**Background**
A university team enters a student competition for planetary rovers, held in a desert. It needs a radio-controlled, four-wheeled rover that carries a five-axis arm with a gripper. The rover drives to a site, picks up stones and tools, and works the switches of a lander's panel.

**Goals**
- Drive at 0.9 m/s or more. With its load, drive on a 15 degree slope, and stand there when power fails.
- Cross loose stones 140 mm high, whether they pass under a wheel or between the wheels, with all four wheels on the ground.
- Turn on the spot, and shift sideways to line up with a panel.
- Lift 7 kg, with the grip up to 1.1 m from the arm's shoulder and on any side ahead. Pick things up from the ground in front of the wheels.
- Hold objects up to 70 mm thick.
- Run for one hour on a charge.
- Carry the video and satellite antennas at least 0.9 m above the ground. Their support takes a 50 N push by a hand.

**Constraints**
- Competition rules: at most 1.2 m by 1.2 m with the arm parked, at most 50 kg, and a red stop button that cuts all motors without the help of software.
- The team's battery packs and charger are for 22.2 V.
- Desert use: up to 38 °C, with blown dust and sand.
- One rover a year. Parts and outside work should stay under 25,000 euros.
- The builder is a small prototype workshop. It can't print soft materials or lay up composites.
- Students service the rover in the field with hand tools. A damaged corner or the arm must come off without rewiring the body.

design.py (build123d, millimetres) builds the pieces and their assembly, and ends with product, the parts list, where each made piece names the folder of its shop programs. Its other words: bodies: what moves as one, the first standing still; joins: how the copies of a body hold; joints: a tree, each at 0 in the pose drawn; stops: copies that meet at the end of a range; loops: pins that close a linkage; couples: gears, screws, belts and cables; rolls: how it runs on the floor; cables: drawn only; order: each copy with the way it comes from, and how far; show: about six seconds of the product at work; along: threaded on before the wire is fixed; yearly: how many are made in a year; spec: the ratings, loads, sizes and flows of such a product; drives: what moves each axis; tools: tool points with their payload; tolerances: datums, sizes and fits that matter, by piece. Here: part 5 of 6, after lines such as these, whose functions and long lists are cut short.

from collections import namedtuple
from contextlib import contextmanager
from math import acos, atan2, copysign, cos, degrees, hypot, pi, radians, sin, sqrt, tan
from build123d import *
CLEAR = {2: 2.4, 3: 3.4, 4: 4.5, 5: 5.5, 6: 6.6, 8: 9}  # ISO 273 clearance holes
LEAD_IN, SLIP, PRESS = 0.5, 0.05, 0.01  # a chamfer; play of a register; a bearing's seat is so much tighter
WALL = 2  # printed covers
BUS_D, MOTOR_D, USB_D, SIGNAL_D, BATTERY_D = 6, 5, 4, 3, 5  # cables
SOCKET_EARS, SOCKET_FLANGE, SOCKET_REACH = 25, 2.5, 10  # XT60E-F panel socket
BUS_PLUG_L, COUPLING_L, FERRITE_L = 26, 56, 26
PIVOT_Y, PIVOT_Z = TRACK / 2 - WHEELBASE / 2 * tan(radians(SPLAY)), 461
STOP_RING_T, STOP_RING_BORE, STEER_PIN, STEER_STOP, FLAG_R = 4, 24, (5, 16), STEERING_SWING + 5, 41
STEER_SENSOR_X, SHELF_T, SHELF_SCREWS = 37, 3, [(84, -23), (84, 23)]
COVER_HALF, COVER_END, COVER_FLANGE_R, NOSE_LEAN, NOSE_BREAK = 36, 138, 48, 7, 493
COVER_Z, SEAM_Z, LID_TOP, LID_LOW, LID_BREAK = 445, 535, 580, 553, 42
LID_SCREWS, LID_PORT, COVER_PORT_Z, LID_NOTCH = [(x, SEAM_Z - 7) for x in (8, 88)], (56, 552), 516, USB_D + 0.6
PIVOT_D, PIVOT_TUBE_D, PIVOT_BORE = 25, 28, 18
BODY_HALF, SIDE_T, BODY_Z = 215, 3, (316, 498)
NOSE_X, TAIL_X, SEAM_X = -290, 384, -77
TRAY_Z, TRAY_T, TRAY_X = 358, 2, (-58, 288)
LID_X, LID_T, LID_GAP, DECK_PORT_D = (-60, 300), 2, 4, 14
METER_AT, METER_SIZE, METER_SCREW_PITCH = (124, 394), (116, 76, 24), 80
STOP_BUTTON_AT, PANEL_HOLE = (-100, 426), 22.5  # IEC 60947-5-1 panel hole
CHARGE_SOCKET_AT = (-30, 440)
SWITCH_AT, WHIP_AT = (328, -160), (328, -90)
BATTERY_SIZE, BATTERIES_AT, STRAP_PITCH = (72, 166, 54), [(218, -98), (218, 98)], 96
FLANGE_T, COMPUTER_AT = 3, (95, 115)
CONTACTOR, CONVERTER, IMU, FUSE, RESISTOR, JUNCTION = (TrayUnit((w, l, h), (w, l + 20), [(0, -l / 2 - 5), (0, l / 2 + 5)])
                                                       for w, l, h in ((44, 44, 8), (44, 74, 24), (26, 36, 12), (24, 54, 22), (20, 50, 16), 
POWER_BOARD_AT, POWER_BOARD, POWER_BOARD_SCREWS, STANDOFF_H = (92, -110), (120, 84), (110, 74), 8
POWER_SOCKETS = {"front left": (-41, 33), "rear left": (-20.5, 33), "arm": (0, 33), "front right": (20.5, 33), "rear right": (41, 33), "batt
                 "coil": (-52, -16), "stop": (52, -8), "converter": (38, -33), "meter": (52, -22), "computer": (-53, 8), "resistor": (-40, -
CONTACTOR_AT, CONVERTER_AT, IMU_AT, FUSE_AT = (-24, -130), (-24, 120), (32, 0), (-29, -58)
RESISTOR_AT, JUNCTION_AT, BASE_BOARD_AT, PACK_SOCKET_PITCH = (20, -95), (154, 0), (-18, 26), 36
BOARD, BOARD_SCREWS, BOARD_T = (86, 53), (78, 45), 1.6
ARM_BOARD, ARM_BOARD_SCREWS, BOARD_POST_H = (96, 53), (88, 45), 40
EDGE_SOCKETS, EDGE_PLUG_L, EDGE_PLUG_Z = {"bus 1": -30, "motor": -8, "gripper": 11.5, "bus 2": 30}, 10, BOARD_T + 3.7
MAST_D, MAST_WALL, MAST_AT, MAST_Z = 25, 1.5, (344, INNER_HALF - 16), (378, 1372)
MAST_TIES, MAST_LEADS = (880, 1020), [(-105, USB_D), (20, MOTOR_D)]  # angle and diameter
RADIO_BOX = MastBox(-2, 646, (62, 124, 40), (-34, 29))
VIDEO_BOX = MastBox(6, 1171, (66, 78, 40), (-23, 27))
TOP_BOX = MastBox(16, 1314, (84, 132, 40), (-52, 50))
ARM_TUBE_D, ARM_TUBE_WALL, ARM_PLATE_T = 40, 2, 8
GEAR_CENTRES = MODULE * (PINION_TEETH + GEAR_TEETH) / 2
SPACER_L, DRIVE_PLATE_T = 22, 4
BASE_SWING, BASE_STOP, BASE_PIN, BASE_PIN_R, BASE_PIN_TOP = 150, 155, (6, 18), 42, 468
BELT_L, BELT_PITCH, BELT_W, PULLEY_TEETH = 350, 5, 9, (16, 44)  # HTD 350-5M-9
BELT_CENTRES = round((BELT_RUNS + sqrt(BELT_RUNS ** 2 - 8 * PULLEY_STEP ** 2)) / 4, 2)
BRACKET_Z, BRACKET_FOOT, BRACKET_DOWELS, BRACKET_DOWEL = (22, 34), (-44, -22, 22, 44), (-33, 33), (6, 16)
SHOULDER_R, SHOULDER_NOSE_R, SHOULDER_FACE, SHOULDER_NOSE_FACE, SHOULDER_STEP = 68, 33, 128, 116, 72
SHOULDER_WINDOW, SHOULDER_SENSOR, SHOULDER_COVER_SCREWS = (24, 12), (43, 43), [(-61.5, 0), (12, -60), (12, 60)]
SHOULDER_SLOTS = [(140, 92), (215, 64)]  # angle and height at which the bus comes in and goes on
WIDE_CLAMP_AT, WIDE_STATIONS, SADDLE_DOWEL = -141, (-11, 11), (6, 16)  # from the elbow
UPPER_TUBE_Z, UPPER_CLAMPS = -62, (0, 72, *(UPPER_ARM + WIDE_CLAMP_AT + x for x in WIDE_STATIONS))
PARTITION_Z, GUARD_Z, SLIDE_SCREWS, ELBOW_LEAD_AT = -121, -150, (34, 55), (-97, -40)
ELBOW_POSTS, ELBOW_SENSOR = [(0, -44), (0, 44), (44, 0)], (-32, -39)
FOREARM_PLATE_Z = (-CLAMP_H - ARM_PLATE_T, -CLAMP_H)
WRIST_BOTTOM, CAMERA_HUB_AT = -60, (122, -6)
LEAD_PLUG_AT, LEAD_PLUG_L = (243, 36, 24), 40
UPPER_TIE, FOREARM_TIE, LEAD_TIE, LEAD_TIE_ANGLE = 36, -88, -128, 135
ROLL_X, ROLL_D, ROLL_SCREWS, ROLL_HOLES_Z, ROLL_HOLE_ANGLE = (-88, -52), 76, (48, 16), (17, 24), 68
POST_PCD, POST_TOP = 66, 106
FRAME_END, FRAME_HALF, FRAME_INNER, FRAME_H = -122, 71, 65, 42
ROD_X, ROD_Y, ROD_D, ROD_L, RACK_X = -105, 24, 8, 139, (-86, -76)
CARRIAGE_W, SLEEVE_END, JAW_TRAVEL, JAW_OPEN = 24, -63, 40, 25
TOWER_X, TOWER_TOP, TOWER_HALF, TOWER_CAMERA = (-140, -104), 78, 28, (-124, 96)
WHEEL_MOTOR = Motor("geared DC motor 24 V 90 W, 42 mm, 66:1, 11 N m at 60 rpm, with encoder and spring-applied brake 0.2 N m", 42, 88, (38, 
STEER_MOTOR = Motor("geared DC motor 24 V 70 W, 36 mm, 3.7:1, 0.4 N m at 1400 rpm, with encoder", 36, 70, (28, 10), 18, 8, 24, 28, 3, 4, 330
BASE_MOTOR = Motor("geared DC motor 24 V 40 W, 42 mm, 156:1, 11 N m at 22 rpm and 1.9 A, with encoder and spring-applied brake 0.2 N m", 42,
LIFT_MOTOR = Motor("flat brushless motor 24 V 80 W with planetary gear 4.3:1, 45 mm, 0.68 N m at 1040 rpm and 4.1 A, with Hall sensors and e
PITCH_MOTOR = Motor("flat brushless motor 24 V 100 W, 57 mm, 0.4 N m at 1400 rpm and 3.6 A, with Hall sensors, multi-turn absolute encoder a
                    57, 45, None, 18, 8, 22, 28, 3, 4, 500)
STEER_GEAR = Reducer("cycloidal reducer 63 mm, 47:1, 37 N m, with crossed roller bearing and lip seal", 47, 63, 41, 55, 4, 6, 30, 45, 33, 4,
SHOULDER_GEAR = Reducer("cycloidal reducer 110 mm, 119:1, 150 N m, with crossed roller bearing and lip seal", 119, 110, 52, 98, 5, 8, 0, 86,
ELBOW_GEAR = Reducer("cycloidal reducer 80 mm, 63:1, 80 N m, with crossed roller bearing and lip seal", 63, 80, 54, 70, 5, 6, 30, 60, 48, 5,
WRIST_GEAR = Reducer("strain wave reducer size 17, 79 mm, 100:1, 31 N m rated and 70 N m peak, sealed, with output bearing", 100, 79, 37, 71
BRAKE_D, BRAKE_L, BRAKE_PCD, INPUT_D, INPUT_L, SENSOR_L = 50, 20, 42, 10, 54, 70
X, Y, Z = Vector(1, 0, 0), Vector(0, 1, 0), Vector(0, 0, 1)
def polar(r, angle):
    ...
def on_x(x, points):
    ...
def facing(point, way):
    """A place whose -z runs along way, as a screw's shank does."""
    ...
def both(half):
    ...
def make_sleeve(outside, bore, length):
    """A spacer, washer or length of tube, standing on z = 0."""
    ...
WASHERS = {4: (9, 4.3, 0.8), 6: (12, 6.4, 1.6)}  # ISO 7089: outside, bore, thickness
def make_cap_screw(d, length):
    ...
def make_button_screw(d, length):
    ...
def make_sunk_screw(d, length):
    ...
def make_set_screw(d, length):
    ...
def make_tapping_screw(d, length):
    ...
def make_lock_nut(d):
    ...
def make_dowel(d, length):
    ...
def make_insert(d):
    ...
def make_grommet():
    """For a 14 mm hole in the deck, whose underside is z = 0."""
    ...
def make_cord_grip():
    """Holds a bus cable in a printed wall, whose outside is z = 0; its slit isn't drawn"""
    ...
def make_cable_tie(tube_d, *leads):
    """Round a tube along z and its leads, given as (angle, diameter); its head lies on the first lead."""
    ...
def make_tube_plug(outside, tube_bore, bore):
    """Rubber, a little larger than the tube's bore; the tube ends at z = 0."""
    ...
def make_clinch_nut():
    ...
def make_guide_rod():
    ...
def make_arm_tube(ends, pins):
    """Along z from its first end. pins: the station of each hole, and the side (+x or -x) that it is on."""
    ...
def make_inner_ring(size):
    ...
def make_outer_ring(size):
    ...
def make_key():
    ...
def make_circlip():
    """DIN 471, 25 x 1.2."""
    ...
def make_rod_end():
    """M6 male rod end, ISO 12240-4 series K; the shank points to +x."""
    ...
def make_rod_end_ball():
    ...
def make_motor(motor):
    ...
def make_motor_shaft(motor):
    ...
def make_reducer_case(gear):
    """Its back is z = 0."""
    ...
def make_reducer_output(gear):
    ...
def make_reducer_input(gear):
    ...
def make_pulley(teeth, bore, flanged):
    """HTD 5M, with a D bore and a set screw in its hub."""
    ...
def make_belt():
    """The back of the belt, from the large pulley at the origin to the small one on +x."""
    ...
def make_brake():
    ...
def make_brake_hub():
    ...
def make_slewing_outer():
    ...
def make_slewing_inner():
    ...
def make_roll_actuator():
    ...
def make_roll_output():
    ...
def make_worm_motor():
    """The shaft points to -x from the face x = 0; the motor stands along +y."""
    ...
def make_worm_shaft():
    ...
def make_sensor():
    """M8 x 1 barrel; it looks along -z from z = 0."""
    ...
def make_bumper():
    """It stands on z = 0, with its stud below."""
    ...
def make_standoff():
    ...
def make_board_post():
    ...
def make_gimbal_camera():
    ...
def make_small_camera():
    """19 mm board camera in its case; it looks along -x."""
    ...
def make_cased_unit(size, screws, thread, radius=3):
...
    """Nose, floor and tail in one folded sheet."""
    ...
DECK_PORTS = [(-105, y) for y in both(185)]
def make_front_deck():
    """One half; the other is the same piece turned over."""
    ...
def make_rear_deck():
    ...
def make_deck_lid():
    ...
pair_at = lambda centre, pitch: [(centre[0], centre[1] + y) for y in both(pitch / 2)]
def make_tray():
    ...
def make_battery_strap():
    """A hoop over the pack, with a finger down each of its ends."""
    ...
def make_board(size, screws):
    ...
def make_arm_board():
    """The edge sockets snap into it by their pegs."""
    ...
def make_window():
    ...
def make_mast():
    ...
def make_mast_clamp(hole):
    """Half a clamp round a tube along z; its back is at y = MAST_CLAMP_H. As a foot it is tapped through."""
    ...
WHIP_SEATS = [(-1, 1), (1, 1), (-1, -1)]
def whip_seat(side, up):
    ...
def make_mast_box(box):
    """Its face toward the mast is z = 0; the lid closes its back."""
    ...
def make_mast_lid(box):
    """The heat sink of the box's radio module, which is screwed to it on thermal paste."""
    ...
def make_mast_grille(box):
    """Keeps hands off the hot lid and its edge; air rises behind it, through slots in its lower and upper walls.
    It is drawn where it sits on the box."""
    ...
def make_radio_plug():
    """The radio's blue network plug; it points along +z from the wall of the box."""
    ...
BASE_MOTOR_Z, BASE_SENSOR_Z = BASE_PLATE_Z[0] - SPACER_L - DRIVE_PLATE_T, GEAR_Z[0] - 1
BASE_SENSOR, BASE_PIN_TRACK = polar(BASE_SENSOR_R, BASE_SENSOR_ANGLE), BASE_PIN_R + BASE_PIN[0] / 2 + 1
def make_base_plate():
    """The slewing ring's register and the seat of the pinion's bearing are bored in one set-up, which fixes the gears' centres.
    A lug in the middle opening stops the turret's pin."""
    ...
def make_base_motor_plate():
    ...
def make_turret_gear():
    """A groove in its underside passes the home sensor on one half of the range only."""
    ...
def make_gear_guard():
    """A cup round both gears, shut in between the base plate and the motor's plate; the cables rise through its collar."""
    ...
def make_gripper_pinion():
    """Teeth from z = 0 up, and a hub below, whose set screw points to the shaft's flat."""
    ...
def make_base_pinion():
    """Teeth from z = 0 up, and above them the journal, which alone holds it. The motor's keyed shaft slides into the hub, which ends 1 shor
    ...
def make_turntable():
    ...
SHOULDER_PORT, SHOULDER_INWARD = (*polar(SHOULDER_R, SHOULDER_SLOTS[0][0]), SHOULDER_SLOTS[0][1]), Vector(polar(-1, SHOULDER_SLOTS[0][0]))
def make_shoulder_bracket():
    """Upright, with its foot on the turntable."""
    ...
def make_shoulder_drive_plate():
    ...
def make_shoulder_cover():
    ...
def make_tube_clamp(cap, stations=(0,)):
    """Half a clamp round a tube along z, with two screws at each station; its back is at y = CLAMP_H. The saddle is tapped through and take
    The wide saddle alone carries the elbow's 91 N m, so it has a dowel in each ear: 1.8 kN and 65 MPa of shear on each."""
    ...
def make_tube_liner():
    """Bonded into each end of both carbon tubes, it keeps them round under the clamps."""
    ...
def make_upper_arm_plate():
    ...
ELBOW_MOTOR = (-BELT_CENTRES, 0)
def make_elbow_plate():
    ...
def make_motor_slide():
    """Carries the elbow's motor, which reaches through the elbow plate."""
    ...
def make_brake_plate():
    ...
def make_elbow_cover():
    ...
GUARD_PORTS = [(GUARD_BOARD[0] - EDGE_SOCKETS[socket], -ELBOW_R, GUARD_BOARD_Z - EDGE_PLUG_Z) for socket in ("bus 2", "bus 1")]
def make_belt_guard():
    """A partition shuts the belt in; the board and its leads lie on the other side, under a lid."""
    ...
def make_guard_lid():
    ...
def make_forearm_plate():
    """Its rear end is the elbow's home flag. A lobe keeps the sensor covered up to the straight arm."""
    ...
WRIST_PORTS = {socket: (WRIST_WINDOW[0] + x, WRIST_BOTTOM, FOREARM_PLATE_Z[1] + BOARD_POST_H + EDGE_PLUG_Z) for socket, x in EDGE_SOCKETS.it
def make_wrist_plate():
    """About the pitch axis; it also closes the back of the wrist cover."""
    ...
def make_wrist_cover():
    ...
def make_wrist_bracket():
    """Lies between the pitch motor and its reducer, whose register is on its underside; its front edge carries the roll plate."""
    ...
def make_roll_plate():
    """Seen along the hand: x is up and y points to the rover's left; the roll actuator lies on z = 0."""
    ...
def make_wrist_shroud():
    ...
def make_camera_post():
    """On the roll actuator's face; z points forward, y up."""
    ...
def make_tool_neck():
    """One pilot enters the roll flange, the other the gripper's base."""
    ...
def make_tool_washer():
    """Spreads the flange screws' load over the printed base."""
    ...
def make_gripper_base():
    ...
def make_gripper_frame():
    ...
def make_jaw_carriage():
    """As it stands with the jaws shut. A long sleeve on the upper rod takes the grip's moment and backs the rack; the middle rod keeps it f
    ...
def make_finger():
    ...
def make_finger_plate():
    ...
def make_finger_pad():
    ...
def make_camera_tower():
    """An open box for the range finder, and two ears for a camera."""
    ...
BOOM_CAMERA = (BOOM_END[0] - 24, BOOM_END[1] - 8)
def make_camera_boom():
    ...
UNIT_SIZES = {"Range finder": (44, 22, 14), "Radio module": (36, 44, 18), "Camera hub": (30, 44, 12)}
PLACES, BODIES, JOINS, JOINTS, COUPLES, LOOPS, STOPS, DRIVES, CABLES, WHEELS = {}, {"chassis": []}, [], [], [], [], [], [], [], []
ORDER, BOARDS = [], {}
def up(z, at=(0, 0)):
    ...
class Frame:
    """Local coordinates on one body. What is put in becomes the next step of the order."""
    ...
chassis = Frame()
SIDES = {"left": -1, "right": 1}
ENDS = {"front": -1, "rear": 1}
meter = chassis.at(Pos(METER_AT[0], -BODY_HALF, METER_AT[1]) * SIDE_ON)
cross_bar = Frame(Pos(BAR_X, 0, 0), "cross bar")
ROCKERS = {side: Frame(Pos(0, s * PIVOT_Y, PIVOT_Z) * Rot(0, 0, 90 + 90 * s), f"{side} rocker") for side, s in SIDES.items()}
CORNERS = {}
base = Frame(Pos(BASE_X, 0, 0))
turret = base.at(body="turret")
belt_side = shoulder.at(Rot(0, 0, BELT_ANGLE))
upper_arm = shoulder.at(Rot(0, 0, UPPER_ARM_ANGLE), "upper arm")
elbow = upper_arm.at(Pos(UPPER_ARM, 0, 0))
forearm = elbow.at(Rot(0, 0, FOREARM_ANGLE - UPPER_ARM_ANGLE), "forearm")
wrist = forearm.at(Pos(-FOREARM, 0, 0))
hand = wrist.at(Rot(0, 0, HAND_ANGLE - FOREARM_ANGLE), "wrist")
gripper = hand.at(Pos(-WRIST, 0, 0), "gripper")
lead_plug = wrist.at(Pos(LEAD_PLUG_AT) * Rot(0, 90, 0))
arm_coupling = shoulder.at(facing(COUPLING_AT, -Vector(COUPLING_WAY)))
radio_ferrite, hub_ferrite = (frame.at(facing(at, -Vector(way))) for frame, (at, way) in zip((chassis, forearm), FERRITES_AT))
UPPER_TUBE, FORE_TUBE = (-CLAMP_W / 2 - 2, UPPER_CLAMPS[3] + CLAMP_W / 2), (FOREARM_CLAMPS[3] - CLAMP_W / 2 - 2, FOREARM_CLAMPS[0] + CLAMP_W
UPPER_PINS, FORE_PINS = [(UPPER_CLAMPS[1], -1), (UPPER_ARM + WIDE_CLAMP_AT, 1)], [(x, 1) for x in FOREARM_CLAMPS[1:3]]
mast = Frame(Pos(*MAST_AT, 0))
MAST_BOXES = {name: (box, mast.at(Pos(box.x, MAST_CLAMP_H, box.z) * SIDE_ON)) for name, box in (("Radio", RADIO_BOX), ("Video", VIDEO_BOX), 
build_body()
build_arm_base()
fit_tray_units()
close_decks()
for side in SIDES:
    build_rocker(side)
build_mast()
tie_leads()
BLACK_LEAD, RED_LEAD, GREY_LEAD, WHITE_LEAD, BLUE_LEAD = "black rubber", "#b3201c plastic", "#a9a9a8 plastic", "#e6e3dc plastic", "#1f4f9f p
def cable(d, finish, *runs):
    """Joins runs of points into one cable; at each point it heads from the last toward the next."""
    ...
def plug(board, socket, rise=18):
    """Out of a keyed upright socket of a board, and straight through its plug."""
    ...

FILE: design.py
def edge_plug(board, socket):
    """Out of a keyed socket on an arm board's lower edge."""
    return board.run(*[(EDGE_SOCKETS[socket], -ARM_BOARD[1] / 2 - out, EDGE_PLUG_Z) for out in (0, EDGE_PLUG_L / 2, EDGE_PLUG_L)])


def axial(frame, *heights):
    return frame.run(*[(0, 0, z) for z in heights])


def through(port, way, outside=True):
    """Straight through a cord grip, from the outside or toward it."""
    return [Vector(port) + way * depth for depth in (-5, WALL / 2, WALL + 5)][::1 if outside else -1]


power_board, base_board, arm_boards = BOARDS["power"], BOARDS["base"], [BOARDS[name] for name in ("shoulder", "elbow", "wrist")]
tray_top = TRAY_Z + TRAY_T


def wire_corner(end, side):
    name, e, s = f"{end} {side}", ENDS[end], SIDES[side]
    unit, axle, _, outlet = CORNERS[name]
    board, rocker, inboard = BOARDS[name], Frame(body=unit.body), e * s
    mirrored = lambda frame, *points: frame.run(*[(e * x, s * y, z) for x, y, z in points])
    lane, inlet = PIVOT_Z + 3.2 * e, unit.at(facing((COVER_END, 0, COVER_PORT_Z), -X))
    feed = {"front left": [(53, -70, 424), (37, -78, 456)], "rear left": [(69, -69, 433), (35, -73, 466)],
            "front right": [(108, -61, 426), (61, 20, 446), (21, 77, 456)], "rear right": [(126, -59, 433), (70, 20, 458), (39, 86, 466)]}[name]
    cable(BUS_D, GREY_LEAD, plug(power_board, name), chassis.run(*feed, (13, s * 106, lane), (1, s * 140, lane), (0, s * 170, lane), (0, s * 290, lane), (0, s * 324, lane)),
          mirrored(rocker, (4, 343, lane + 8), (12, 351, 490), (20, 334, 514), (26, 285, 508), (60, 278, 492), (131, 314, 484), (185, 333, 499)), axial(inlet, BUS_PLUG_L + 12, BUS_PLUG_L))
    cable(BUS_D, GREY_LEAD, axial(inlet, -6, -10), unit.run((118, 0, 519), (90, -8, 542), (74, -16, 538)), plug(board, "bus in")[::-1])
    rise = [(82, 17, 540), (90, -16, 557), (66, -29, 559), (47, -11, 555)] if inboard > 0 else [(70, 19, 536), (60, 4, 550)]
    cable(MOTOR_D, RED_LEAD, plug(board, "motor a"), unit.run(*rise), axial(outlet, -SOCKET_REACH - 4, -SOCKET_REACH))
    loop = [(379, 303, 550), (445, 301, 533), (476, 295, 490), (455, 270, 438), (412, 240, 385), (400, 230, 335)] if name == "front left" else \
        [(371, 304, 543), (389, 292, 502), (394, 298, 452), (360, 262, 412), (322, 238, 378), (338, 228, 338), (388, 238, 312)]
    cable(7, GREY_LEAD if side == "left" else RED_LEAD, axial(outlet, SOCKET_REACH, SOCKET_REACH + 5), mirrored(rocker, *loop[:2]), mirrored(Frame(body=axle.body), *loop[2:]),
          axle.run((0, 96, -127), (0, 66, -115), (0, 39, -127), (0, WHEEL_MOTOR.d / 2, -146)))
    # The lead of the wheel's brake and encoder runs beside the motor's; under the lid the encoder's cores branch off to the motor's plug
    notch, beside = [(LID_PORT[0], inboard * (COVER_HALF + out), SEAM_Z + LID_NOTCH / 2) for out in (-6, 0, 6)], [(x, y - 8, z - 4) if k else (x - 8, y, z - 10) for k, (x, y, z) in enumerate(loop)]
    cable(USB_D, BLACK_LEAD, plug(board, "brake", 10), unit.run(*([(54, 12, 524), (55, 20, 534)] if inboard > 0 else [(55, 7, 528), (57, -8, 537)]), *notch), mirrored(rocker, *beside[:2]), mirrored(Frame(body=axle.body), *beside[2:]),
          axle.run((0, 84, -130), (0, 64, -125), (0, 46, -136), (0, 33, -156), (0, WHEEL_MOTOR.encoder[0] / 2, -170)))
    cable(MOTOR_D, BLACK_LEAD, plug(board, "motor b"), unit.run((100, 14, 542), (70, 8, 561), (36, 2, 566), (STEER_MOTOR.encoder[0] / 2, 0, 566)))
    cable(SIGNAL_D, BLACK_LEAD, plug(board, "home", 10), unit.run((56, -14, 530), (45, -16, 537), (35, -10, 533), (STEER_SENSOR_X, 0, STEER_SENSOR_Z + SENSOR_L + 5), (STEER_SENSOR_X, 0, STEER_SENSOR_Z + SENSOR_L)))
    if end == "front":
        port = (DECK_PORTS[s > 0][0] + 2.2 * (s < 0), DECK_PORTS[s > 0][1])
        drop = [(-100, -162, 432), (-72, -100, 421), (-46, -50, 426), (0, 30, 436), (18, 78, 408)] if s < 0 else [(-92, 178, 432), (-40, 160, 412), (10, 140, 394)]
        cable(USB_D, BLACK_LEAD, mirrored(rocker, (367, 392, 594), (345, 390, 594), (290, 372, 580), (240, 318, 528), (180, 270, 506)),
              chassis.run((-125, s * 222, 524), (port[0] - 2, s * 192, 520), (*port, 503), (*port, 497), (*port, 491), (*port, 468), *drop, (COMPUTER_AT[0] - 56, 110 + 22 * s, 385)))


def wire_body():
    junction, pole = chassis.at(up(tray_top, JUNCTION_AT)), lambda socket, dx: power_board.run(*[(POWER_SOCKETS[socket][0] + dx, POWER_SOCKETS[socket][1], z) for z in (BOARD_T, 14, 26)])
    on_top = lambda x, y, z: chassis.run((x, y, tray_top + z), (x, y, tray_top + z + 5))
    lug = lambda dx, dy, way: chassis.run(*[Vector(CONTACTOR_AT[0] + dx, CONTACTOR_AT[1] + dy, tray_top + 59) + way * out for out in (3, 9)])
    for s in SIDES.values():  # each pack has its own plug, which a hand reaches once the lid is off
        for finish, y in ((RED_LEAD, PACK_SOCKET_PITCH / 2 + 3.6), (BLACK_LEAD, PACK_SOCKET_PITCH / 2 - 3.6)):
            cable(BATTERY_D, finish, junction.run((0, s * y, 36), (0, s * y, 44), *[(23 - dx, s * (y + 6 - dx / 4), 58 + dz) for dx, dz in (polar(23, angle) for angle in range(0, 181, 30))], (46, s * (y + 12), BATTERY_SIZE[2])))
    cable(MOTOR_D, RED_LEAD, junction.run((14, 0, 10), (60, 0, 10)), chassis.run((270, 0, 376), (320, -16, 412), (352, -29, 437), *on_x(TAIL_X - SOCKET_REACH, [CHARGE_SOCKET_AT])))
    cable(BATTERY_D, RED_LEAD, junction.run((9, -30, 20), (9, -31, 26)), chassis.run((170, -48, 420), (215, -85, 430), (291, -140, 427), (322, -157, 440), (*SWITCH_AT, 459), (*SWITCH_AT, 464)))
    cable(BATTERY_D, BLACK_LEAD, junction.run((-9, -30, 20), (-9, -30, 26)), chassis.run((150, -46, 424), (150, -90, 446), (126, -130, 428)), pole("battery", 3.6)[::-1])
    cable(BATTERY_D, RED_LEAD, chassis.run((SWITCH_AT[0] - 10.5, SWITCH_AT[1], 470), (290, -165, 468), (160, -150, 462), (50, -110, 436), (8, -62, 428), (-17, -45, 418), (-28, -42, 402)), on_top(FUSE_AT[0], FUSE_AT[1] + 16, 22)[::-1])
    cable(BATTERY_D, RED_LEAD, on_top(FUSE_AT[0], FUSE_AT[1] - 16, 22), chassis.run((-27, -76, 399), (-14, -88, 409), (20, -106, 414), (87, -132, 423)), pole("battery", -3.6)[::-1])
    for side, bow in ((-1, [(58, -141, 412), (34, -141, 420)]), (1, [(66, -136, 416), (36, -123, 424)])):
        cable(BATTERY_D, RED_LEAD, pole("contactor", 3.6 * side), chassis.run(*bow), lug(0, 11 * side, X)[::-1])
    cable(USB_D, RED_LEAD, lug(-12, 0, Y), chassis.run((-26, -100, 422), (-4, -84, 420), (15, -78, 400)), on_top(RESISTOR_AT[0], RESISTOR_AT[1] + 18, 16)[::-1])
    cable(USB_D, BLACK_LEAD, on_top(RESISTOR_AT[0], RESISTOR_AT[1] - 18, 16), chassis.run((21, -119, 402), (38, -135, 408)), plug(power_board, "resistor")[::-1])
    cable(SIGNAL_D, BLACK_LEAD, plug(power_board, "coil", 10), chassis.run((34, -127, 390), (18, -130, 392), (CONTACTOR_AT[0] + 20, CONTACTOR_AT[1], 390)))
    cable(4, RED_LEAD, plug(power_board, "stop", 30), chassis.run((165, -112, 436), (250, -104, 440), (316, STOP_BUTTON_AT[0], STOP_BUTTON_AT[1] + 2), (TAIL_X - 40, *STOP_BUTTON_AT)))
    cable(SIGNAL_D, RED_LEAD, plug(power_board, "meter"), chassis.run((140, -152, 407), (127, -185, 408), (METER_AT[0], -205, METER_AT[1] + 14), (METER_AT[0], -BODY_HALF, METER_AT[1] + 14)))
    cable(MOTOR_D, BLACK_LEAD, plug(power_board, "converter"), chassis.run((130, -134, 412), (116, -104, 440), (69, -30, 430), (28, 54, 420), (-4, 84, 419), (-21, 91, 405)), on_top(CONVERTER_AT[0], CONVERTER_AT[1] - 28, 24)[::-1])
    cable(MOTOR_D, BLACK_LEAD, chassis.run((CONVERTER_AT[0] + 22, 112, 372), (COMPUTER_AT[0] - 56, 112, 372)))
    cable(SIGNAL_D, GREY_LEAD, plug(power_board, "computer", 10), chassis.run((38, -84, 398), (56, -10, 388), (66, 36, 384), (66, COMPUTER_AT[1] - 56, 384)))
    cable(SIGNAL_D, BLACK_LEAD, chassis.run((IMU_AT[0], 18, 366), (IMU_AT[0] + 2, 30, 367), (50, 46, 372), (52, COMPUTER_AT[1] - 56, 372)))
    # The base's board
    cable(BUS_D, BLACK_LEAD, plug(power_board, "arm"), chassis.run((84, -67, 416), (50, -32, 421), (12, -5, 412)), plug(base_board, "bus in")[::-1])
    cable(MOTOR_D, RED_LEAD, base.run((BASE_MOTOR.d / 2, GEAR_CENTRES, 372)), chassis.run((-105, 60, 379), (-74, 36, 408), (-48, 15, 407)), plug(base_board, "motor a")[::-1])
    cable(SIGNAL_D, BLACK_LEAD, base.run((BASE_MOTOR.encoder[0] / 2, GEAR_CENTRES, 340)), chassis.run((-104, 58, 346), (-76, 8, 376), (-54, -10, 394), (-34, -12, 392)), plug(base_board, "brake", 10)[::-1])
    cable(SIGNAL_D, BLACK_LEAD, base.run(*[(*BASE_SENSOR, BASE_SENSOR_Z - SENSOR_L - z) for z in (0, 5)]), chassis.run((-114, 26, 358), (-94, 4, 366), (-66, -18, 394), (-36, -20, 402), (-18, -14, 394)), plug(base_board, "home", 10)[::-1])


def wire_mast():
    x, y = MAST_AT
    (_, radio), (_, video), (_, top) = MAST_BOXES.values()
    into = lambda frame, box, dx=0: frame.run((dx, -box.size[1] / 2 - 22, -16), (dx, -box.size[1] / 2, -16), (dx, -box.size[1] / 2 + 8, -18), (dx, -22, -26))
    tied = lambda angle, d: mast.run(*[(*polar((MAST_D + d) / 2 + 0.02, angle), z + dz) for z in MAST_TIES for dz in both(10)])
    cable(MOTOR_D, GREY_LEAD, chassis.run((CONVERTER_AT[0], CONVERTER_AT[1] + 37, 372), (CONVERTER_AT[0] + 4, 172, 374), (33, 203, 390), (169, 198, 436), (280, 191, 452), (313, 176, 466), (x - 17, y - 22, 498), (x - 21, y - 14, 530), (x - 8, y + 24, 548)), into(radio, RADIO_BOX, -2))
    cable(MOTOR_D, GREY_LEAD, chassis.run((COMPUTER_AT[0] + 56, 162, 374), (163, 167, 382), (176, 178, 412), (205, 185, 439), (278, 182, 452), (338, 178, 455), (x + 12, y - 23, 498), (389, 180, 566), (388, 186, 660),
                                          (x + 22, y - 6, 748), (x + 15, y + 4, 820)), tied(*MAST_LEADS[1]), chassis.run((x + 15, y + 8, 1065)), into(video, VIDEO_BOX))
    cable(USB_D, BLUE_LEAD, chassis.run((COMPUTER_AT[0] + 56, 150, 385), (165, 150, 396), (177, 154, 428), (289, 158, 447), (x - 12, y - 30, 468), (x - 4, y - 23, 498), (x - 10, y - 23, 600), (x - 8, y - 23, 700), (x - 3, y - 16, 790)),
          tied(*MAST_LEADS[0]), chassis.run((x - 4, y - 16, 1090), (x - 2, y - 21, 1140), (x - 2, y - 21, 1196), (354, 183, 1214), (362, 214, 1215)), into(top, TOP_BOX))
    cable(USB_D, BLACK_LEAD, radio.run((-RADIO_BOX.size[0] / 2 - 36, 4, -20)), chassis.run((255, 232, 648), (212, 231, 630)), axial(radio_ferrite, -4, 0, FERRITE_L, FERRITE_L + 4),
          chassis.run((158, 229, 505), (146, 230, 468), (137, 213, 445), (126, 194, 425), (120, 188, 398), (120, COMPUTER_AT[1] + 56, 385)))
    cable(SIGNAL_D, BLACK_LEAD, chassis.run((*WHIP_AT, BODY_Z[1] - 8), (*WHIP_AT, 476), (335, -62, 457), (350, 120, 460), (x + 5, y - 30, 476), (x + 4, y - 22, 498), (x + 16, y - 10, 530), (x + 8, y + 24, 548)), into(radio, RADIO_BOX, 3))
    cable(2, BLACK_LEAD, radio.run((-RADIO_BOX.size[0] / 2 + 6, 4, -20), (-19, 4, -19), (-10, 4, -22)))
    for point, way in (whip_seat(*seat) for seat in WHIP_SEATS):
        cable(2, BLACK_LEAD, video.run(point - way * 6, point - way * 22, point - way * 38 - 8 * Z))
    cable(2, BLACK_LEAD, top.run((12, TOP_BOX.size[1] / 2, -20), (12, 46, -22), (8, 22, -28)))

def wire_arm():
    shoulder_board, elbow_board, wrist_board = arm_boards
    tied, outlet = (ARM_TUBE_D + BUS_D) / 2 + 0.02, (*polar(SHOULDER_R - WALL / 2, SHOULDER_SLOTS[1][0]), SHOULDER_SLOTS[1][1])
    # One bus rises through the turntable; at its coupling the arm comes off.
    cable(BUS_D, BLACK_LEAD, plug(base_board, "bus out"), chassis.run((-8, 23, 413), (-50, 24, 421), (-116, 6, 401), (-143, 0, 413)), base.run((-1, 0, 436), (0, 0, 455)),
          turret.run((0, 3, 488), (-1, -6, 510), (-3, -28, 519), (-20, -56, 516), (-63, -85, 512), (-84, -91, 532)), axial(arm_coupling, -4, 0, COUPLING_L))
    cable(BUS_D, RED_LEAD, axial(arm_coupling, COUPLING_L, COUPLING_L + 4), belt_side.run((-93, 33, 92), (-84, 48, 92), (-69, 52, 92), *through(SHOULDER_PORT, SHOULDER_INWARD)),
          belt_side.run((-22, 18, 91), (-2, -8, 86), (7, -44, 85), (24, -54, 94), (40, -46, 102)), edge_plug(shoulder_board, "bus 2")[::-1])
    cable(MOTOR_D, BLACK_LEAD, edge_plug(shoulder_board, "motor"), belt_side.run((15, -42, 110), (40, -47, 113), (62, -34, 107), (BELT_CENTRES - 18, -13.5, 100)))
    cable(SIGNAL_D, BLACK_LEAD, belt_side.run((0, BRAKE_D / 2, 70), (-2, 42, 78), (-10, 50, 100), (-20, 40, 121), (-25, 26, 120)), plug(shoulder_board, "brake", 10)[::-1])
    cable(SIGNAL_D, BLACK_LEAD, belt_side.run(*[(*SHOULDER_SENSOR, BRACKET_Z[0] - SHOULDER_GEAR.length + 1 + SENSOR_L + z) for z in (0, 6)], (41, 48, 63), (10, 56, 84), (-33, 46, 102), (-44, 21, 120), (-32, 9, 120)),
          plug(shoulder_board, "home", 10)[::-1])
    # The bus reaches the upper arm on the shoulder's axis, and the forearm in a loose turn round the elbow's reducer.
    cable(BUS_D, GREY_LEAD, edge_plug(shoulder_board, "bus 1"), belt_side.run((-15, -39, 99), (-22, -46, 85), outlet, (-98, -71, 52), (-129, -37, -3), (-96, -5, -50), (-61, -25, -95)),
          upper_arm.run((-12, 3, -90), (5, 3, -90), *[(UPPER_TIE + dx, 0, UPPER_TUBE_Z - tied) for dx in (-6, 0, 6)], (66, -6, -90), (96, -53, -87), (127, -106, -83), (172, -120, -80), (226, -103, -88), (288, -97, -110), (345, -90, -129)),
          elbow.run(*through(GUARD_PORTS[0], Y)), edge_plug(elbow_board, "bus 2")[::-1])
    cable(MOTOR_D, BLACK_LEAD, edge_plug(elbow_board, "motor"), elbow.run((-95, -35, -128), (-93, -42, -117), (-92, -40, -93), (-95, -37, -70), (ELBOW_MOTOR[0], -LIFT_MOTOR.d / 2, -56)))
    cable(SIGNAL_D, GREY_LEAD, elbow.run((ELBOW_MOTOR[0], -LIFT_MOTOR.encoder[0] / 2, -29), (-97, -42, -28), (-97, -62, -42), (-97, -62, -62), (ELBOW_MOTOR[0], -49, -75), (-102, -41, -90), (-102, -40, -116), (-101, -35, -128)),
          elbow_board.run((EDGE_SOCKETS["motor"] + 4.5, -ARM_BOARD[1] / 2, EDGE_PLUG_Z)))
    cable(SIGNAL_D, BLACK_LEAD, elbow.run((-BRAKE_D / 2, 0, -132), (-34, 5, -141), (-55, 16, -147)), plug(elbow_board, "brake", 10)[::-1])
    cable(SIGNAL_D, BLACK_LEAD, elbow.run((*ELBOW_SENSOR, FOREARM_PLATE_Z[0] - 1 - SENSOR_L), (*ELBOW_SENSOR, PARTITION_Z), (-31, -28, -138), (-57, 0, -146)), plug(elbow_board, "home", 10)[::-1])
    cable(BUS_D, WHITE_LEAD, edge_plug(elbow_board, "bus 1"), elbow.run(*through(GUARD_PORTS[1], Y, outside=False), (-66, -80, -131), (-28, -95, -126), (28, -85, -110), (60, -52, -80), (64, 4, -62), (34, 52, -51)),
          forearm.run((-39, 40, -48), (-56, 9, -33), (-72, 1, -25), *[(x + dx, 0, -tied) for x in (FOREARM_TIE, LEAD_TIE) for dx in (6, 0, -6)], (-159, -9, -23), (-172, -50, -22), (-183, -85, -23), (-257, -108, -20), (-328, -147, -4),
                      (-377, -132, 22), (-381, -90, 24)), wrist.run(*through(WRIST_PORTS["bus 1"], Y)), edge_plug(wrist_board, "bus 1")[::-1])
    # The hand's leads hang in a bight under the wrist and rise on its far side; they stay slack with the hand pitched fully up and rolled half a turn either way.
    bight = lambda r, z: [(-46 - dx, -91 + dy, z) for dx, dy in (polar(r, angle) for angle in range(-90, 91, 45))]
    cable(BUS_D, WHITE_LEAD, edge_plug(wrist_board, "bus 2"), wrist.run(*through(WRIST_PORTS["bus 2"], Y, outside=False), (128, -84, 19), (104, -112, 12), (58, -128, 2)),
          hand.run((-12, -108, -12), (-36, -72, -36), (-50, -52, -68), (-60, -32, -84), (-67, -10, -80), (-70, 0, -58), (-70, 0, -44), (-70, 0, -ROLL_D / 2)))
    cable(MOTOR_D, RED_LEAD, edge_plug(wrist_board, "motor"), wrist.run(WRIST_PORTS["motor"], (90, -80, 25), (62, -100, 32)),
          hand.run((-14, -108, 40), *bight(20, 42), (-20, -66, 41), (-5, -50, 41), (-3, -PITCH_MOTOR.d / 2, 41)))
    cable(SIGNAL_D, BLACK_LEAD, plug(wrist_board, "brake", 10), wrist.run((62, 3, 38), (80, -28, 38), (WRIST_PORTS["motor"][0], WRIST_BOTTOM, 28), (88, -78, 31), (60, -96, 38)),
          hand.run((-14, -105, 46), *bight(17, 48), (-10, -69, 47), (5, -46, 42), (5, -28, 41)))
    cable(MOTOR_D, WHITE_LEAD, edge_plug(wrist_board, "gripper"), wrist.run(WRIST_PORTS["gripper"], (110, -86, 21), (92, -112, 20), (52, -126, 12)),
          hand.run((-16, -102, -2), (-38, -60, -24), (-50, -26, -44), (-74, -16, -50), (-100, -24, -52)), gripper.run((-22, -46, -42), (-34, -60, -20), (-36, -51, -3), (-36, -32, 0), (-41, -15, 0), (-48, -8, 0)))

    hub = lambda slot, z: wrist.run(*[(WRIST_PORTS[slot][0], y, FOREARM_PLATE_Z[1] + z) for y in (CAMERA_HUB_AT[1] - 22, WRIST_BOTTOM + 6, WRIST_BOTTOM - 2)])
    cable(SIGNAL_D, WHITE_LEAD, hub("gripper", 9), wrist.run((104, -98, -12), (55, -140, -14), (31, -168, -14), (13, -150, -18)),
          hand.run((-10, -90, -36), (-32, -25, -52), (-46, 50, -30), (-46, 78, -10), (-56, POST_TOP - 16, -1), (-69, POST_TOP - 16, 0)))
    for k, (slot, camera, turn, way_up) in enumerate((("gripper", TOWER_CAMERA, 22, [(-76, 66, -36), (-92, 98, -20), (-98, 106, -4)]), ("bus 2", BOOM_CAMERA, 55, [(-54, 92, -20), (-84, 132, -14), (-130, 152, -12), (-152, 160, -4)]))):
        cable(SIGNAL_D, GREY_LEAD if k else WHITE_LEAD, hub(slot, 3), wrist.run((106 + 16 * k, -94, -24), (80 + 8 * k, -122 - 6 * k, -32 - 8 * k), (42, -134 - 8 * k, -44 - 14 * k)),
              hand.run((-12, -104 - 4 * k, -60 - 22 * k), (-24, -50, -80 - 26 * k), (-32, 8, -84 - 26 * k), (-60, 40 + 8 * k, -70 - 20 * k)), gripper.run((-22, 52 + 10 * k, -46), *way_up),
              gripper.at(up(0, camera) * Rot(0, 0, turn)).run((14, 0, 0), (8, 0, 0)))
    cable(USB_D, WHITE_LEAD, hub("bus 2", 9), wrist.run((126, -94, -15), (94, -124, -22), (46, -136, -34)),
          hand.run((-16, -108, -50), (-30, -54, -72), (-40, 0, -78), (-68, 30, -70)), gripper.run((-30, 42, -52), (-72, 54, -40), (-90, 60, -12), (-108, FRAME_H + 18.5, 0), (TOWER_X[0] + 17, FRAME_H + 18.5, 0)))
    # The hub's lead hangs from the elbow's end of the forearm; the bight along the body lets the arm reach out on any side.
    across, near = polar((ARM_TUBE_D + USB_D) / 2 + 0.02, 180 - LEAD_TIE_ANGLE)[::-1]
    port = (DECK_PORTS[0][0] - 2.2, DECK_PORTS[0][1])
    cable(USB_D, BLACK_LEAD, wrist.run((CAMERA_HUB_AT[0], CAMERA_HUB_AT[1] + 22, -17), (CAMERA_HUB_AT[0] + 3, 23, -13), (132, 34, -6), (160, 43, 8)),
          axial(lead_plug, -12, 0, LEAD_PLUG_L, LEAD_PLUG_L + 3), forearm.run((-157, 34, 23), (-148, 26, 20), (-140, 18, 17), *[(LEAD_TIE + dx, across, near) for dx in both(3)], (-101, 7, 24), (-88, -34, 44)),
          axial(hub_ferrite, -4, 0, FERRITE_L, FERRITE_L + 4),
          chassis.run((184, -162, 612), (218, -214, 524), (199, -235, 486), (130, -234, 476), (60, -236, 484), (0, -236, 488), (-70, -234, 478), (-170, -232, 464), (-206, -228, 492), (-186, -206, 526), (-120, -188, 539),
                      *[(*port, z) for z in (505, 497, 490, 466)], (-102, -165, 419), (-73, -92, 416), (-50, -42, 422), (-6, 32, 430), (12, 82, 402), (COMPUTER_AT[0] - 56, 97, 385)))


for end in ENDS:
    for side in SIDES:
        wire_corner(end, side)
wire_body()
wire_mast()
wire_arm()


def copies(piece, shape):
    return [place * shape for place in PLACES[piece]]


if __name__ == "__main__":
    assembly = Compound(children=[
        *copies("Tyre", make_tyre()),  # Tyre
        *copies("Wheel centre", make_wheel_centre()),  # Wheel centre
        *copies("Camera boom", make_camera_boom()),  # Camera boom
        *copies("Motor can", make_motor_can()),  # Motor can
        *copies("Steering skirt", make_steering_skirt()),  # Steering skirt
        *copies("Steering cover", make_steering_cover()),  # Steering cover
        *copies("Front steering lid", make_steering_lid(camera=True)),  # Front steering lid
        *copies("Rear steering lid", make_steering_lid(camera=False)),  # Rear steering lid
        *copies("Battery strap", make_battery_strap()),  # Battery strap
        *copies("Gear guard", make_gear_guard()),  # Gear guard
        *copies("Mast clamp", make_mast_clamp(CLEAR[4])),  # Mast clamp
        *copies("Radio box", make_mast_box(RADIO_BOX)),  # Radio box
        *copies("Video box", make_mast_box(VIDEO_BOX)),  # Video box
        *copies("Top box", make_mast_box(TOP_BOX)),  # Top box
        *copies("Shoulder cover", make_shoulder_cover()),  # Shoulder cover
        *copies("Elbow cover", make_elbow_cover()),  # Elbow cover
        *copies("Belt guard", make_belt_guard()),  # Belt guard
        *copies("Wrist cover", make_wrist_cover()),  # Wrist cover
        *copies("Wrist shroud", make_wrist_shroud()),  # Wrist shroud
        *copies("Camera post", make_camera_post()),  # Camera post
        *copies("Gripper base", make_gripper_base()),  # Gripper base
        *copies("Gripper frame", make_gripper_frame()),  # Gripper frame
        *copies("Jaw carriage", make_jaw_carriage()),  # Jaw carriage
        *copies("Finger", make_finger()),  # Finger
        *copies("Camera tower", make_camera_tower()),  # Camera tower
        *copies("Left camera seat", make_camera_seat(outboard=-1)),  # Left camera seat
        *copies("Right camera seat", make_camera_seat(outboard=1)),  # Right camera seat
        *copies("Outer rim ring", make_rim_ring(tab=True)),  # Outer rim ring
        *copies("Inner rim ring", make_rim_ring(tab=False)),  # Inner rim ring
        *copies("Hub disc", make_hub_disc()),  # Hub disc
        *copies("Mast", make_mast()),  # Mast
        *copies("Tool neck", make_tool_neck()),  # Tool neck
        *copies("Link", make_link()),  # Link
        *copies("Splice", make_splice()),  # Splice
        *copies("Leg plate", make_leg_plate()),  # Leg plate
        *copies("Rocker hub", make_rocker_hub()),  # Rocker hub
        *copies("Wheel hub", make_wheel_hub()),  # Wheel hub
        *copies("Bearing block", make_bearing_block()),  # Bearing block
        *copies("Motor plate", make_motor_plate()),  # Motor plate
        *copies("Wheel inner spacer", make_wheel_inner_spacer()),  # Wheel inner spacer
        *copies("Wheel outer spacer", make_wheel_outer_spacer()),  # Wheel outer spacer
        *copies("Leg head", make_leg_head()),  # Leg head
        *copies("Steering hub", make_steering_hub()),  # Steering hub
        *copies("Stop ring", make_stop_ring()),  # Stop ring
        *copies("Steering plate", make_steering_plate()),  # Steering plate
        *copies("Tube socket", make_tube_socket()),  # Tube socket
        *copies("Pivot cap", make_pivot_cap()),  # Pivot cap
        *copies("Lever", make_lever()),  # Lever
        *copies("Rocker tube", make_rocker_tube()),  # Rocker tube
        *copies("Pivot axle", make_pivot_axle()),  # Pivot axle
        *copies("Axle collar", make_axle_collar()),  # Axle collar
        *copies("Pivot inner spacer", make_pivot_inner_spacer()),  # Pivot inner spacer
        *copies("Pivot outer spacer", make_pivot_outer_spacer()),  # Pivot outer spacer
        *copies("Clip spacer", make_clip_spacer()),  # Clip spacer
        *copies("Bar hub", make_bar_hub()),  # Bar hub
        *copies("Bar housing", make_bar_housing()),  # Bar housing
        *copies("Stop post", make_stop_post()),  # Stop post
        *copies("Rod end spacer", make_rod_end_spacer()),  # Rod end spacer
        *copies("Cross member", make_cross_member()),  # Cross member
        *copies("Arm beam", make_arm_beam()),  # Arm beam
        *copies("Tray", make_tray()),  # Tray
        *copies("Base plate", make_base_plate()),  # Base plate
        *copies("Base motor plate", make_base_motor_plate()),  # Base motor plate
        *copies("Turntable", make_turntable()),  # Turntable
        *copies("Shoulder bracket", make_shoulder_bracket()),  # Shoulder bracket
        *copies("Shoulder drive plate", make_shoulder_drive_plate()),  # Shoulder drive plate
        *copies("Upper arm plate", make_upper_arm_plate()),  # Upper arm plate
        *copies("Clamp saddle", make_tube_clamp(cap=False)),  # Clamp saddle
        *copies("Clamp cap", make_tube_clamp(cap=True)),  # Clamp cap
        *copies("Wide saddle", make_tube_clamp(cap=False, stations=WIDE_STATIONS)),  # Wide saddle
        *copies("Wide cap", make_tube_clamp(cap=True, stations=WIDE_STATIONS)),  # Wide cap
        *copies("Tube liner", make_tube_liner()),  # Tube liner
        *copies("Tool washer", make_tool_washer()),  # Tool washer
        *copies("Mast foot", make_mast_clamp(4)),  # Mast foot
        *copies("Mast cap", make_mast_clamp(CLEAR[4])),  # Mast cap
        *copies("Elbow plate", make_elbow_plate()),  # Elbow plate
        *copies("Motor slide", make_motor_slide()),  # Motor slide
        *copies("Brake plate", make_brake_plate()),  # Brake plate
        *copies("Forearm plate", make_forearm_plate()),  # Forearm plate
        *copies("Wrist plate", make_wrist_plate()),  # Wrist plate
        *copies("Wrist bracket", make_wrist_bracket()),  # Wrist bracket
        *copies("Roll plate", make_roll_plate()),  # Roll plate
        *copies("Finger plate", make_finger_plate()),  # Finger plate
        *copies("Cross bar", make_cross_bar()),  # Cross bar
        *copies("Turret gear", make_turret_gear()),  # Turret gear
        *copies("Front side panel", make_side_panel(rear=False)),  # Front side panel
        *copies("Rear side panel", make_side_panel(rear=True)),  # Rear side panel
        *copies("Hull", make_hull()),  # Hull
        *copies("Front deck", make_front_deck()),  # Front deck
        *copies("Rear deck", make_rear_deck()),  # Rear deck
        *copies("Wheel axle", make_wheel_axle()),  # Wheel axle
        *copies("Hub washer", make_hub_washer()),  # Hub washer
        *copies("Socket sleeve", make_socket_sleeve()),  # Socket sleeve
        *copies("Gripper pinion", make_gripper_pinion()),  # Gripper pinion
        *copies("Base pinion", make_base_pinion()),  # Base pinion
        *copies("Deck lid", make_deck_lid()),  # Deck lid
        *copies("Radio lid", make_mast_lid(RADIO_BOX)),  # Radio lid
        *copies("Video lid", make_mast_lid(VIDEO_BOX)),  # Video lid
        *copies("Top lid", make_mast_lid(TOP_BOX)),  # Top lid
        *copies("Radio grille", make_mast_grille(RADIO_BOX)),  # Radio grille
        *copies("Video grille", make_mast_grille(VIDEO_BOX)),  # Video grille
        *copies("Top grille", make_mast_grille(TOP_BOX)),  # Top grille
        *copies("Guard lid", make_guard_lid()),  # Guard lid
        *copies("Window", make_window()),  # Window
        *copies("Finger pad", make_finger_pad()),  # Finger pad
        *copies("Motor board", make_board(BOARD, BOARD_SCREWS)),  # Motor board
        *copies("Arm board", make_arm_board()),  # Arm board
        *copies("Power board", make_board(POWER_BOARD, POWER_BOARD_SCREWS)),  # Power board
        *copies("Bearing 6202 inner ring", make_inner_ring(6202)),  # Bearing 6202 inner ring
        *copies("Bearing 6202 outer ring", make_outer_ring(6202)),  # Bearing 6202 outer ring
        *copies("Bearing 6804 inner ring", make_inner_ring(6804)),  # Bearing 6804 inner ring
        *copies("Bearing 6804 outer ring", make_outer_ring(6804)),  # Bearing 6804 outer ring
        *copies("Bearing 6805 inner ring", make_inner_ring(6805)),  # Bearing 6805 inner ring
        *copies("Bearing 6805 outer ring", make_outer_ring(6805)),  # Bearing 6805 outer ring
        *copies("Wheel motor", make_motor(WHEEL_MOTOR)),  # Wheel motor
        *copies("Wheel motor shaft", make_motor_shaft(WHEEL_MOTOR)),  # Wheel motor shaft
        *copies("Steering motor", make_motor(STEER_MOTOR)),  # Steering motor
        *copies("Steering motor shaft", make_motor_shaft(STEER_MOTOR)),  # Steering motor shaft
        *copies("Base motor", make_motor(BASE_MOTOR)),  # Base motor
        *copies("Base motor shaft", make_motor_shaft(BASE_MOTOR)),  # Base motor shaft
        *copies("Lift motor", make_motor(LIFT_MOTOR)),  # Lift motor
        *copies("Lift motor shaft", make_motor_shaft(LIFT_MOTOR)),  # Lift motor shaft
        *copies("Pitch motor", make_motor(PITCH_MOTOR)),  # Pitch motor
        *copies("Pitch motor shaft", make_motor_shaft(PITCH_MOTOR)),  # Pitch motor shaft
        *copies("Steering reducer case", make_reducer_case(STEER_GEAR)),  # Steering reducer case
        *copies("Steering reducer output", make_reducer_output(STEER_GEAR)),  # Steering reducer output
        *copies("Steering reducer input", make_reducer_input(STEER_GEAR)),  # Steering reducer input
        *copies("Shoulder reducer case", make_reducer_case(SHOULDER_GEAR)),  # Shoulder reducer case
        *copies("Shoulder reducer output", make_reducer_output(SHOULDER_GEAR)),  # Shoulder reducer output
        *copies("Shoulder reducer input", make_reducer_input(SHOULDER_GEAR)),  # Shoulder reducer input
        *copies("Elbow reducer case", make_reducer_case(ELBOW_GEAR)),  # Elbow reducer case
        *copies("Elbow reducer output", make_reducer_output(ELBOW_GEAR)),  # Elbow reducer output
        *copies("Elbow reducer input", make_reducer_input(ELBOW_GEAR)),  # Elbow reducer input
        *copies("Wrist reducer case", make_reducer_case(WRIST_GEAR)),  # Wrist reducer case
        *copies("Wrist reducer output", make_reducer_output(WRIST_GEAR)),  # Wrist reducer output
        *copies("Wrist reducer input", make_reducer_input(WRIST_GEAR)),  # Wrist reducer input
        *copies("Motor pulley", make_pulley(PULLEY_TEETH[0], LIFT_MOTOR.shaft, flanged=True)),  # Motor pulley
        *copies("Input pulley", make_pulley(PULLEY_TEETH[1], INPUT_D, flanged=False)),  # Input pulley
        *copies("Belt", make_belt()),  # Belt
        *copies("Brake", make_brake()),  # Brake
        *copies("Brake hub", make_brake_hub()),  # Brake hub
        *copies("Slewing outer ring", make_slewing_outer()),  # Slewing outer ring
        *copies("Slewing inner ring", make_slewing_inner()),  # Slewing inner ring
        *copies("Roll actuator", make_roll_actuator()),  # Roll actuator
        *copies("Roll output", make_roll_output()),  # Roll output
        *copies("Gripper motor", make_worm_motor()),  # Gripper motor
        *copies("Gripper motor shaft", make_worm_shaft()),  # Gripper motor shaft
        *copies("Rod end", make_rod_end()),  # Rod end
        *copies("Rod end ball", make_rod_end_ball()),  # Rod end ball
        *copies("Key", make_key()),  # Key
        *copies("Circlip", make_circlip()),  # Circlip
        *copies("Insert", make_insert(4)),  # Insert
        *copies("Whip insert", make_insert(6)),  # Whip insert
        *copies("Sensor nut", make_thin_nut(8, 13, 4)),  # Sensor nut
        *copies("Rod end nut", make_thin_nut(6, 10, 3)),  # Rod end nut
        *copies("Grommet", make_grommet()),  # Grommet
        *copies("Cord grip", make_cord_grip()),  # Cord grip
        *copies("Bus tie", make_cable_tie(ARM_TUBE_D, (0, BUS_D))),  # Bus tie
        *copies("Lead tie", make_cable_tie(ARM_TUBE_D, (0, BUS_D), (LEAD_TIE_ANGLE, USB_D))),  # Lead tie
        *copies("Mast tie", make_cable_tie(MAST_D, *MAST_LEADS)),  # Mast tie
        *copies("Mast plug", make_tube_plug(MAST_D, MAST_D - 2 * MAST_WALL, 0)),  # Mast plug
        *copies("Axle bush", make_tube_plug(PIVOT_D - 1, PIVOT_BORE, 14.5)),  # Axle bush
        *copies("Clinch nut", make_clinch_nut()),  # Clinch nut
        *copies("Drive spacer", make_sleeve(8, 4.5, SPACER_L)),  # Drive spacer
        *copies("Lid spacer", make_sleeve(10, 4.5, LID_GAP)),  # Lid spacer
        *copies("Standoff", make_standoff()),  # Standoff
        *copies("Board post", make_board_post()),  # Board post
        *copies("Bumper", make_bumper()),  # Bumper
        *copies("Guide rod", make_guide_rod()),  # Guide rod
        *copies("Ball bushing", make_sleeve(15, ROD_D + 0.04, CARRIAGE_W)),  # Ball bushing
        *copies("Upper arm tube", make_arm_tube(UPPER_TUBE, UPPER_PINS)),  # Upper arm tube
        *copies("Forearm tube", make_arm_tube(FORE_TUBE, FORE_PINS)),  # Forearm tube
        *copies("Home sensor", make_sensor()),  # Home sensor
        *copies("Gimbal camera", make_gimbal_camera()),  # Gimbal camera
        *copies("Small camera", make_small_camera()),  # Small camera
        *copies("Battery", make_battery()),  # Battery
        *copies("Battery meter", make_meter()),  # Battery meter
        *copies("Meter screen", make_meter_screen()),  # Meter screen
        *copies("Stop button", make_stop_button()),  # Stop button
        *copies("Main switch", make_main_switch()),  # Main switch
        *copies("Panel nut", make_thin_nut(22, 28, 5)),  # Panel nut
        *copies("Deck whip", make_deck_whip()),  # Deck whip
        *copies("Beaded whip", make_beaded_whip()),  # Beaded whip
        *copies("Satellite antenna", make_satellite_antenna()),  # Satellite antenna
        *copies("Radio plug", make_radio_plug()),  # Radio plug
        *copies("Lead plug", make_lead_plug()),  # Lead plug
        *copies("Panel socket", make_panel_socket()),  # Panel socket
        *copies("Bus plug", make_bus_plug()),  # Bus plug
        *copies("Arm coupling", make_arm_coupling()),  # Arm coupling
        *copies("Ferrite", make_ferrite()),  # Ferrite
        *copies("Vent", make_vent()),  # Vent
        *copies("Plug nut", make_thin_nut(12, 15, 3)),  # Plug nut
        *copies("Computer", make_computer()),  # Computer
        *copies("Contactor", make_contactor()),  # Contactor
        *copies("Converter", make_tray_unit(CONVERTER)),  # Converter
        *copies("Inertial sensor", make_tray_unit(IMU)),  # Inertial sensor
        *copies("Main fuse", make_tray_unit(FUSE)),  # Main fuse
        *copies("Brake resistor", make_tray_unit(RESISTOR)),  # Brake resistor
        *copies("Battery junction", make_battery_junction()),  # Battery junction
        *copies("Range finder", make_cased_unit(UNIT_SIZES["Range finder"], [(-18, 0), (18, 0)], 3)),  # Range finder
        *copies("Camera hub", make_cased_unit(UNIT_SIZES["Camera hub"], pair_at((0, 0), 30), 3)),  # Camera hub
        *copies("Radio module", make_cased_unit(UNIT_SIZES["Radio module"], pair_at((0, 0), 30), 3)),  # Radio module
        *copies("Axle screw", make_cap_screw(6, 20)),  # Axle screw
        *copies("Button screw M3x5", make_button_screw(3, 5)),  # Button screw M3x5
        *copies("Button screw M3x8", make_button_screw(3, 8)),  # Button screw M3x8
        *copies("Button screw M3x10", make_button_screw(3, 10)),  # Button screw M3x10
        *copies("Button screw M3x14", make_button_screw(3, 14)),  # Button screw M3x14
        *copies("Button screw M4x6", make_button_screw(4, 6)),  # Button screw M4x6
        *copies("Button screw M4x8", make_button_screw(4, 8)),  # Button screw M4x8
        *copies("Button screw M4x10", make_button_screw(4, 10)),  # Button screw M4x10
        *copies("Button screw M4x12", make_button_screw(4, 12)),  # Button screw M4x12
        *copies("Button screw M4x16", make_button_screw(4, 16)),  # Button screw M4x16
        *copies("Button screw M4x20", make_button_screw(4, 20)),  # Button screw M4x20
        *copies("Button screw M4x22", make_button_screw(4, 22)),  # Button screw M4x22
        *copies("Button screw M5x12", make_button_screw(5, 12)),  # Button screw M5x12
        *copies("Button screw M5x55", make_button_screw(5, 55)),  # Button screw M5x55
        *copies("Button screw M6x10", make_button_screw(6, 10)),  # Button screw M6x10
        *copies("Button screw M6x12", make_button_screw(6, 12)),  # Button screw M6x12
        *copies("Button screw M6x25", make_button_screw(6, 25)),  # Button screw M6x25
        *copies("Button screw M6x50", make_button_screw(6, 50)),  # Button screw M6x50
        *copies("Cap screw M2x6", make_cap_screw(2, 6)),  # Cap screw M2x6
        *copies("Cap screw M3x12", make_cap_screw(3, 12)),  # Cap screw M3x12
        *copies("Cap screw M3x14", make_cap_screw(3, 14)),  # Cap screw M3x14
        *copies("Cap screw M3x25", make_cap_screw(3, 25)),  # Cap screw M3x25
        *copies("Cap screw M4x12", make_cap_screw(4, 12)),  # Cap screw M4x12
        *copies("Cap screw M4x18", make_cap_screw(4, 18)),  # Cap screw M4x18
        *copies("Cap screw M4x20", make_cap_screw(4, 20)),  # Cap screw M4x20
        *copies("Cap screw M4x35", make_cap_screw(4, 35)),  # Cap screw M4x35
        *copies("Cap screw M4x50", make_cap_screw(4, 50)),  # Cap screw M4x50
        *copies("Cap screw M4x55", make_cap_screw(4, 55)),  # Cap screw M4x55
        *copies("Cap screw M5x10", make_cap_screw(5, 10)),  # Cap screw M5x10
        *copies("Cap screw M5x16", make_cap_screw(5, 16)),  # Cap screw M5x16
        *copies("Cap screw M5x18", make_cap_screw(5, 18)),  # Cap screw M5x18

        *copies("Cap screw M5x20", make_cap_screw(5, 20)),  # Cap screw M5x20
        *copies("Cap screw M5x22", make_cap_screw(5, 22)),  # Cap screw M5x22
        *copies("Cap screw M5x25", make_cap_screw(5, 25)),  # Cap screw M5x25
        *copies("Cap screw M5x28", make_cap_screw(5, 28)),  # Cap screw M5x28
        *copies("Cap screw M5x30", make_cap_screw(5, 30)),  # Cap screw M5x30
        *copies("Cap screw M6x20", make_cap_screw(6, 20)),  # Cap screw M6x20
        *copies("Cap screw M6x55", make_cap_screw(6, 55)),  # Cap screw M6x55
        *copies("Countersunk screw M3x10", make_sunk_screw(3, 10)),  # Countersunk screw M3x10
        *copies("Countersunk screw M4x10", make_sunk_screw(4, 10)),  # Countersunk screw M4x10
        *copies("Countersunk screw M4x16", make_sunk_screw(4, 16)),  # Countersunk screw M4x16
        *copies("Countersunk screw M5x16", make_sunk_screw(5, 16)),  # Countersunk screw M5x16
        *copies("Dowel 5x8", make_dowel(5, 8)),  # Dowel 5x8
        *copies("Dowel 5x12", make_dowel(5, 12)),  # Dowel 5x12
        *copies("Dowel 5x16", make_dowel(STEER_PIN[0] + PRESS, STEER_PIN[1])),  # Dowel 5x16
        *copies("Dowel 6x14", make_dowel(6, 14)),  # Dowel 6x14
        *copies("Dowel 6x16", make_dowel(6, 16)),  # Dowel 6x16
        *copies("Dowel 6x18", make_dowel(BASE_PIN[0] + PRESS, BASE_PIN[1])),  # Dowel 6x18
        *copies("Hub screw", make_cap_screw(5, 35)),  # Hub screw
        *copies("Lock nut M3", make_lock_nut(3)),  # Lock nut M3
        *copies("Lock nut M5", make_lock_nut(5)),  # Lock nut M5
        *copies("Lock nut M6", make_lock_nut(6)),  # Lock nut M6
        *copies("Set screw M4x6", make_set_screw(4, 6)),  # Set screw M4x6
        *copies("Set screw M4x8", make_set_screw(4, 8)),  # Set screw M4x8
        *copies("Tapping screw 2.9x9.5", make_tapping_screw(2.9, 9.5)),  # Tapping screw 2.9x9.5
        *copies("Tapping screw 2.9x13", make_tapping_screw(2.9, 13)),  # Tapping screw 2.9x13
        *copies("Tapping screw 2.9x16", make_tapping_screw(2.9, 16)),  # Tapping screw 2.9x16
        *copies("Tapping screw 2.9x22", make_tapping_screw(2.9, 22)),  # Tapping screw 2.9x22
        *copies("Tapping screw 3.9x16", make_tapping_screw(3.9, 16)),  # Tapping screw 3.9x16
        *copies("Tapping screw 3.9x25", make_tapping_screw(3.9, 25)),  # Tapping screw 3.9x25
        *copies("Washer M4", make_sleeve(*WASHERS[4])),  # Washer M4
        *copies("Washer M6", make_sleeve(*WASHERS[6])),  # Washer M6
    ])

STEERINGS = [f"{name} steering" for name in CORNERS]
product = {
    "name": "ARES student rover with five-axis arm",
    "yearly": 1,
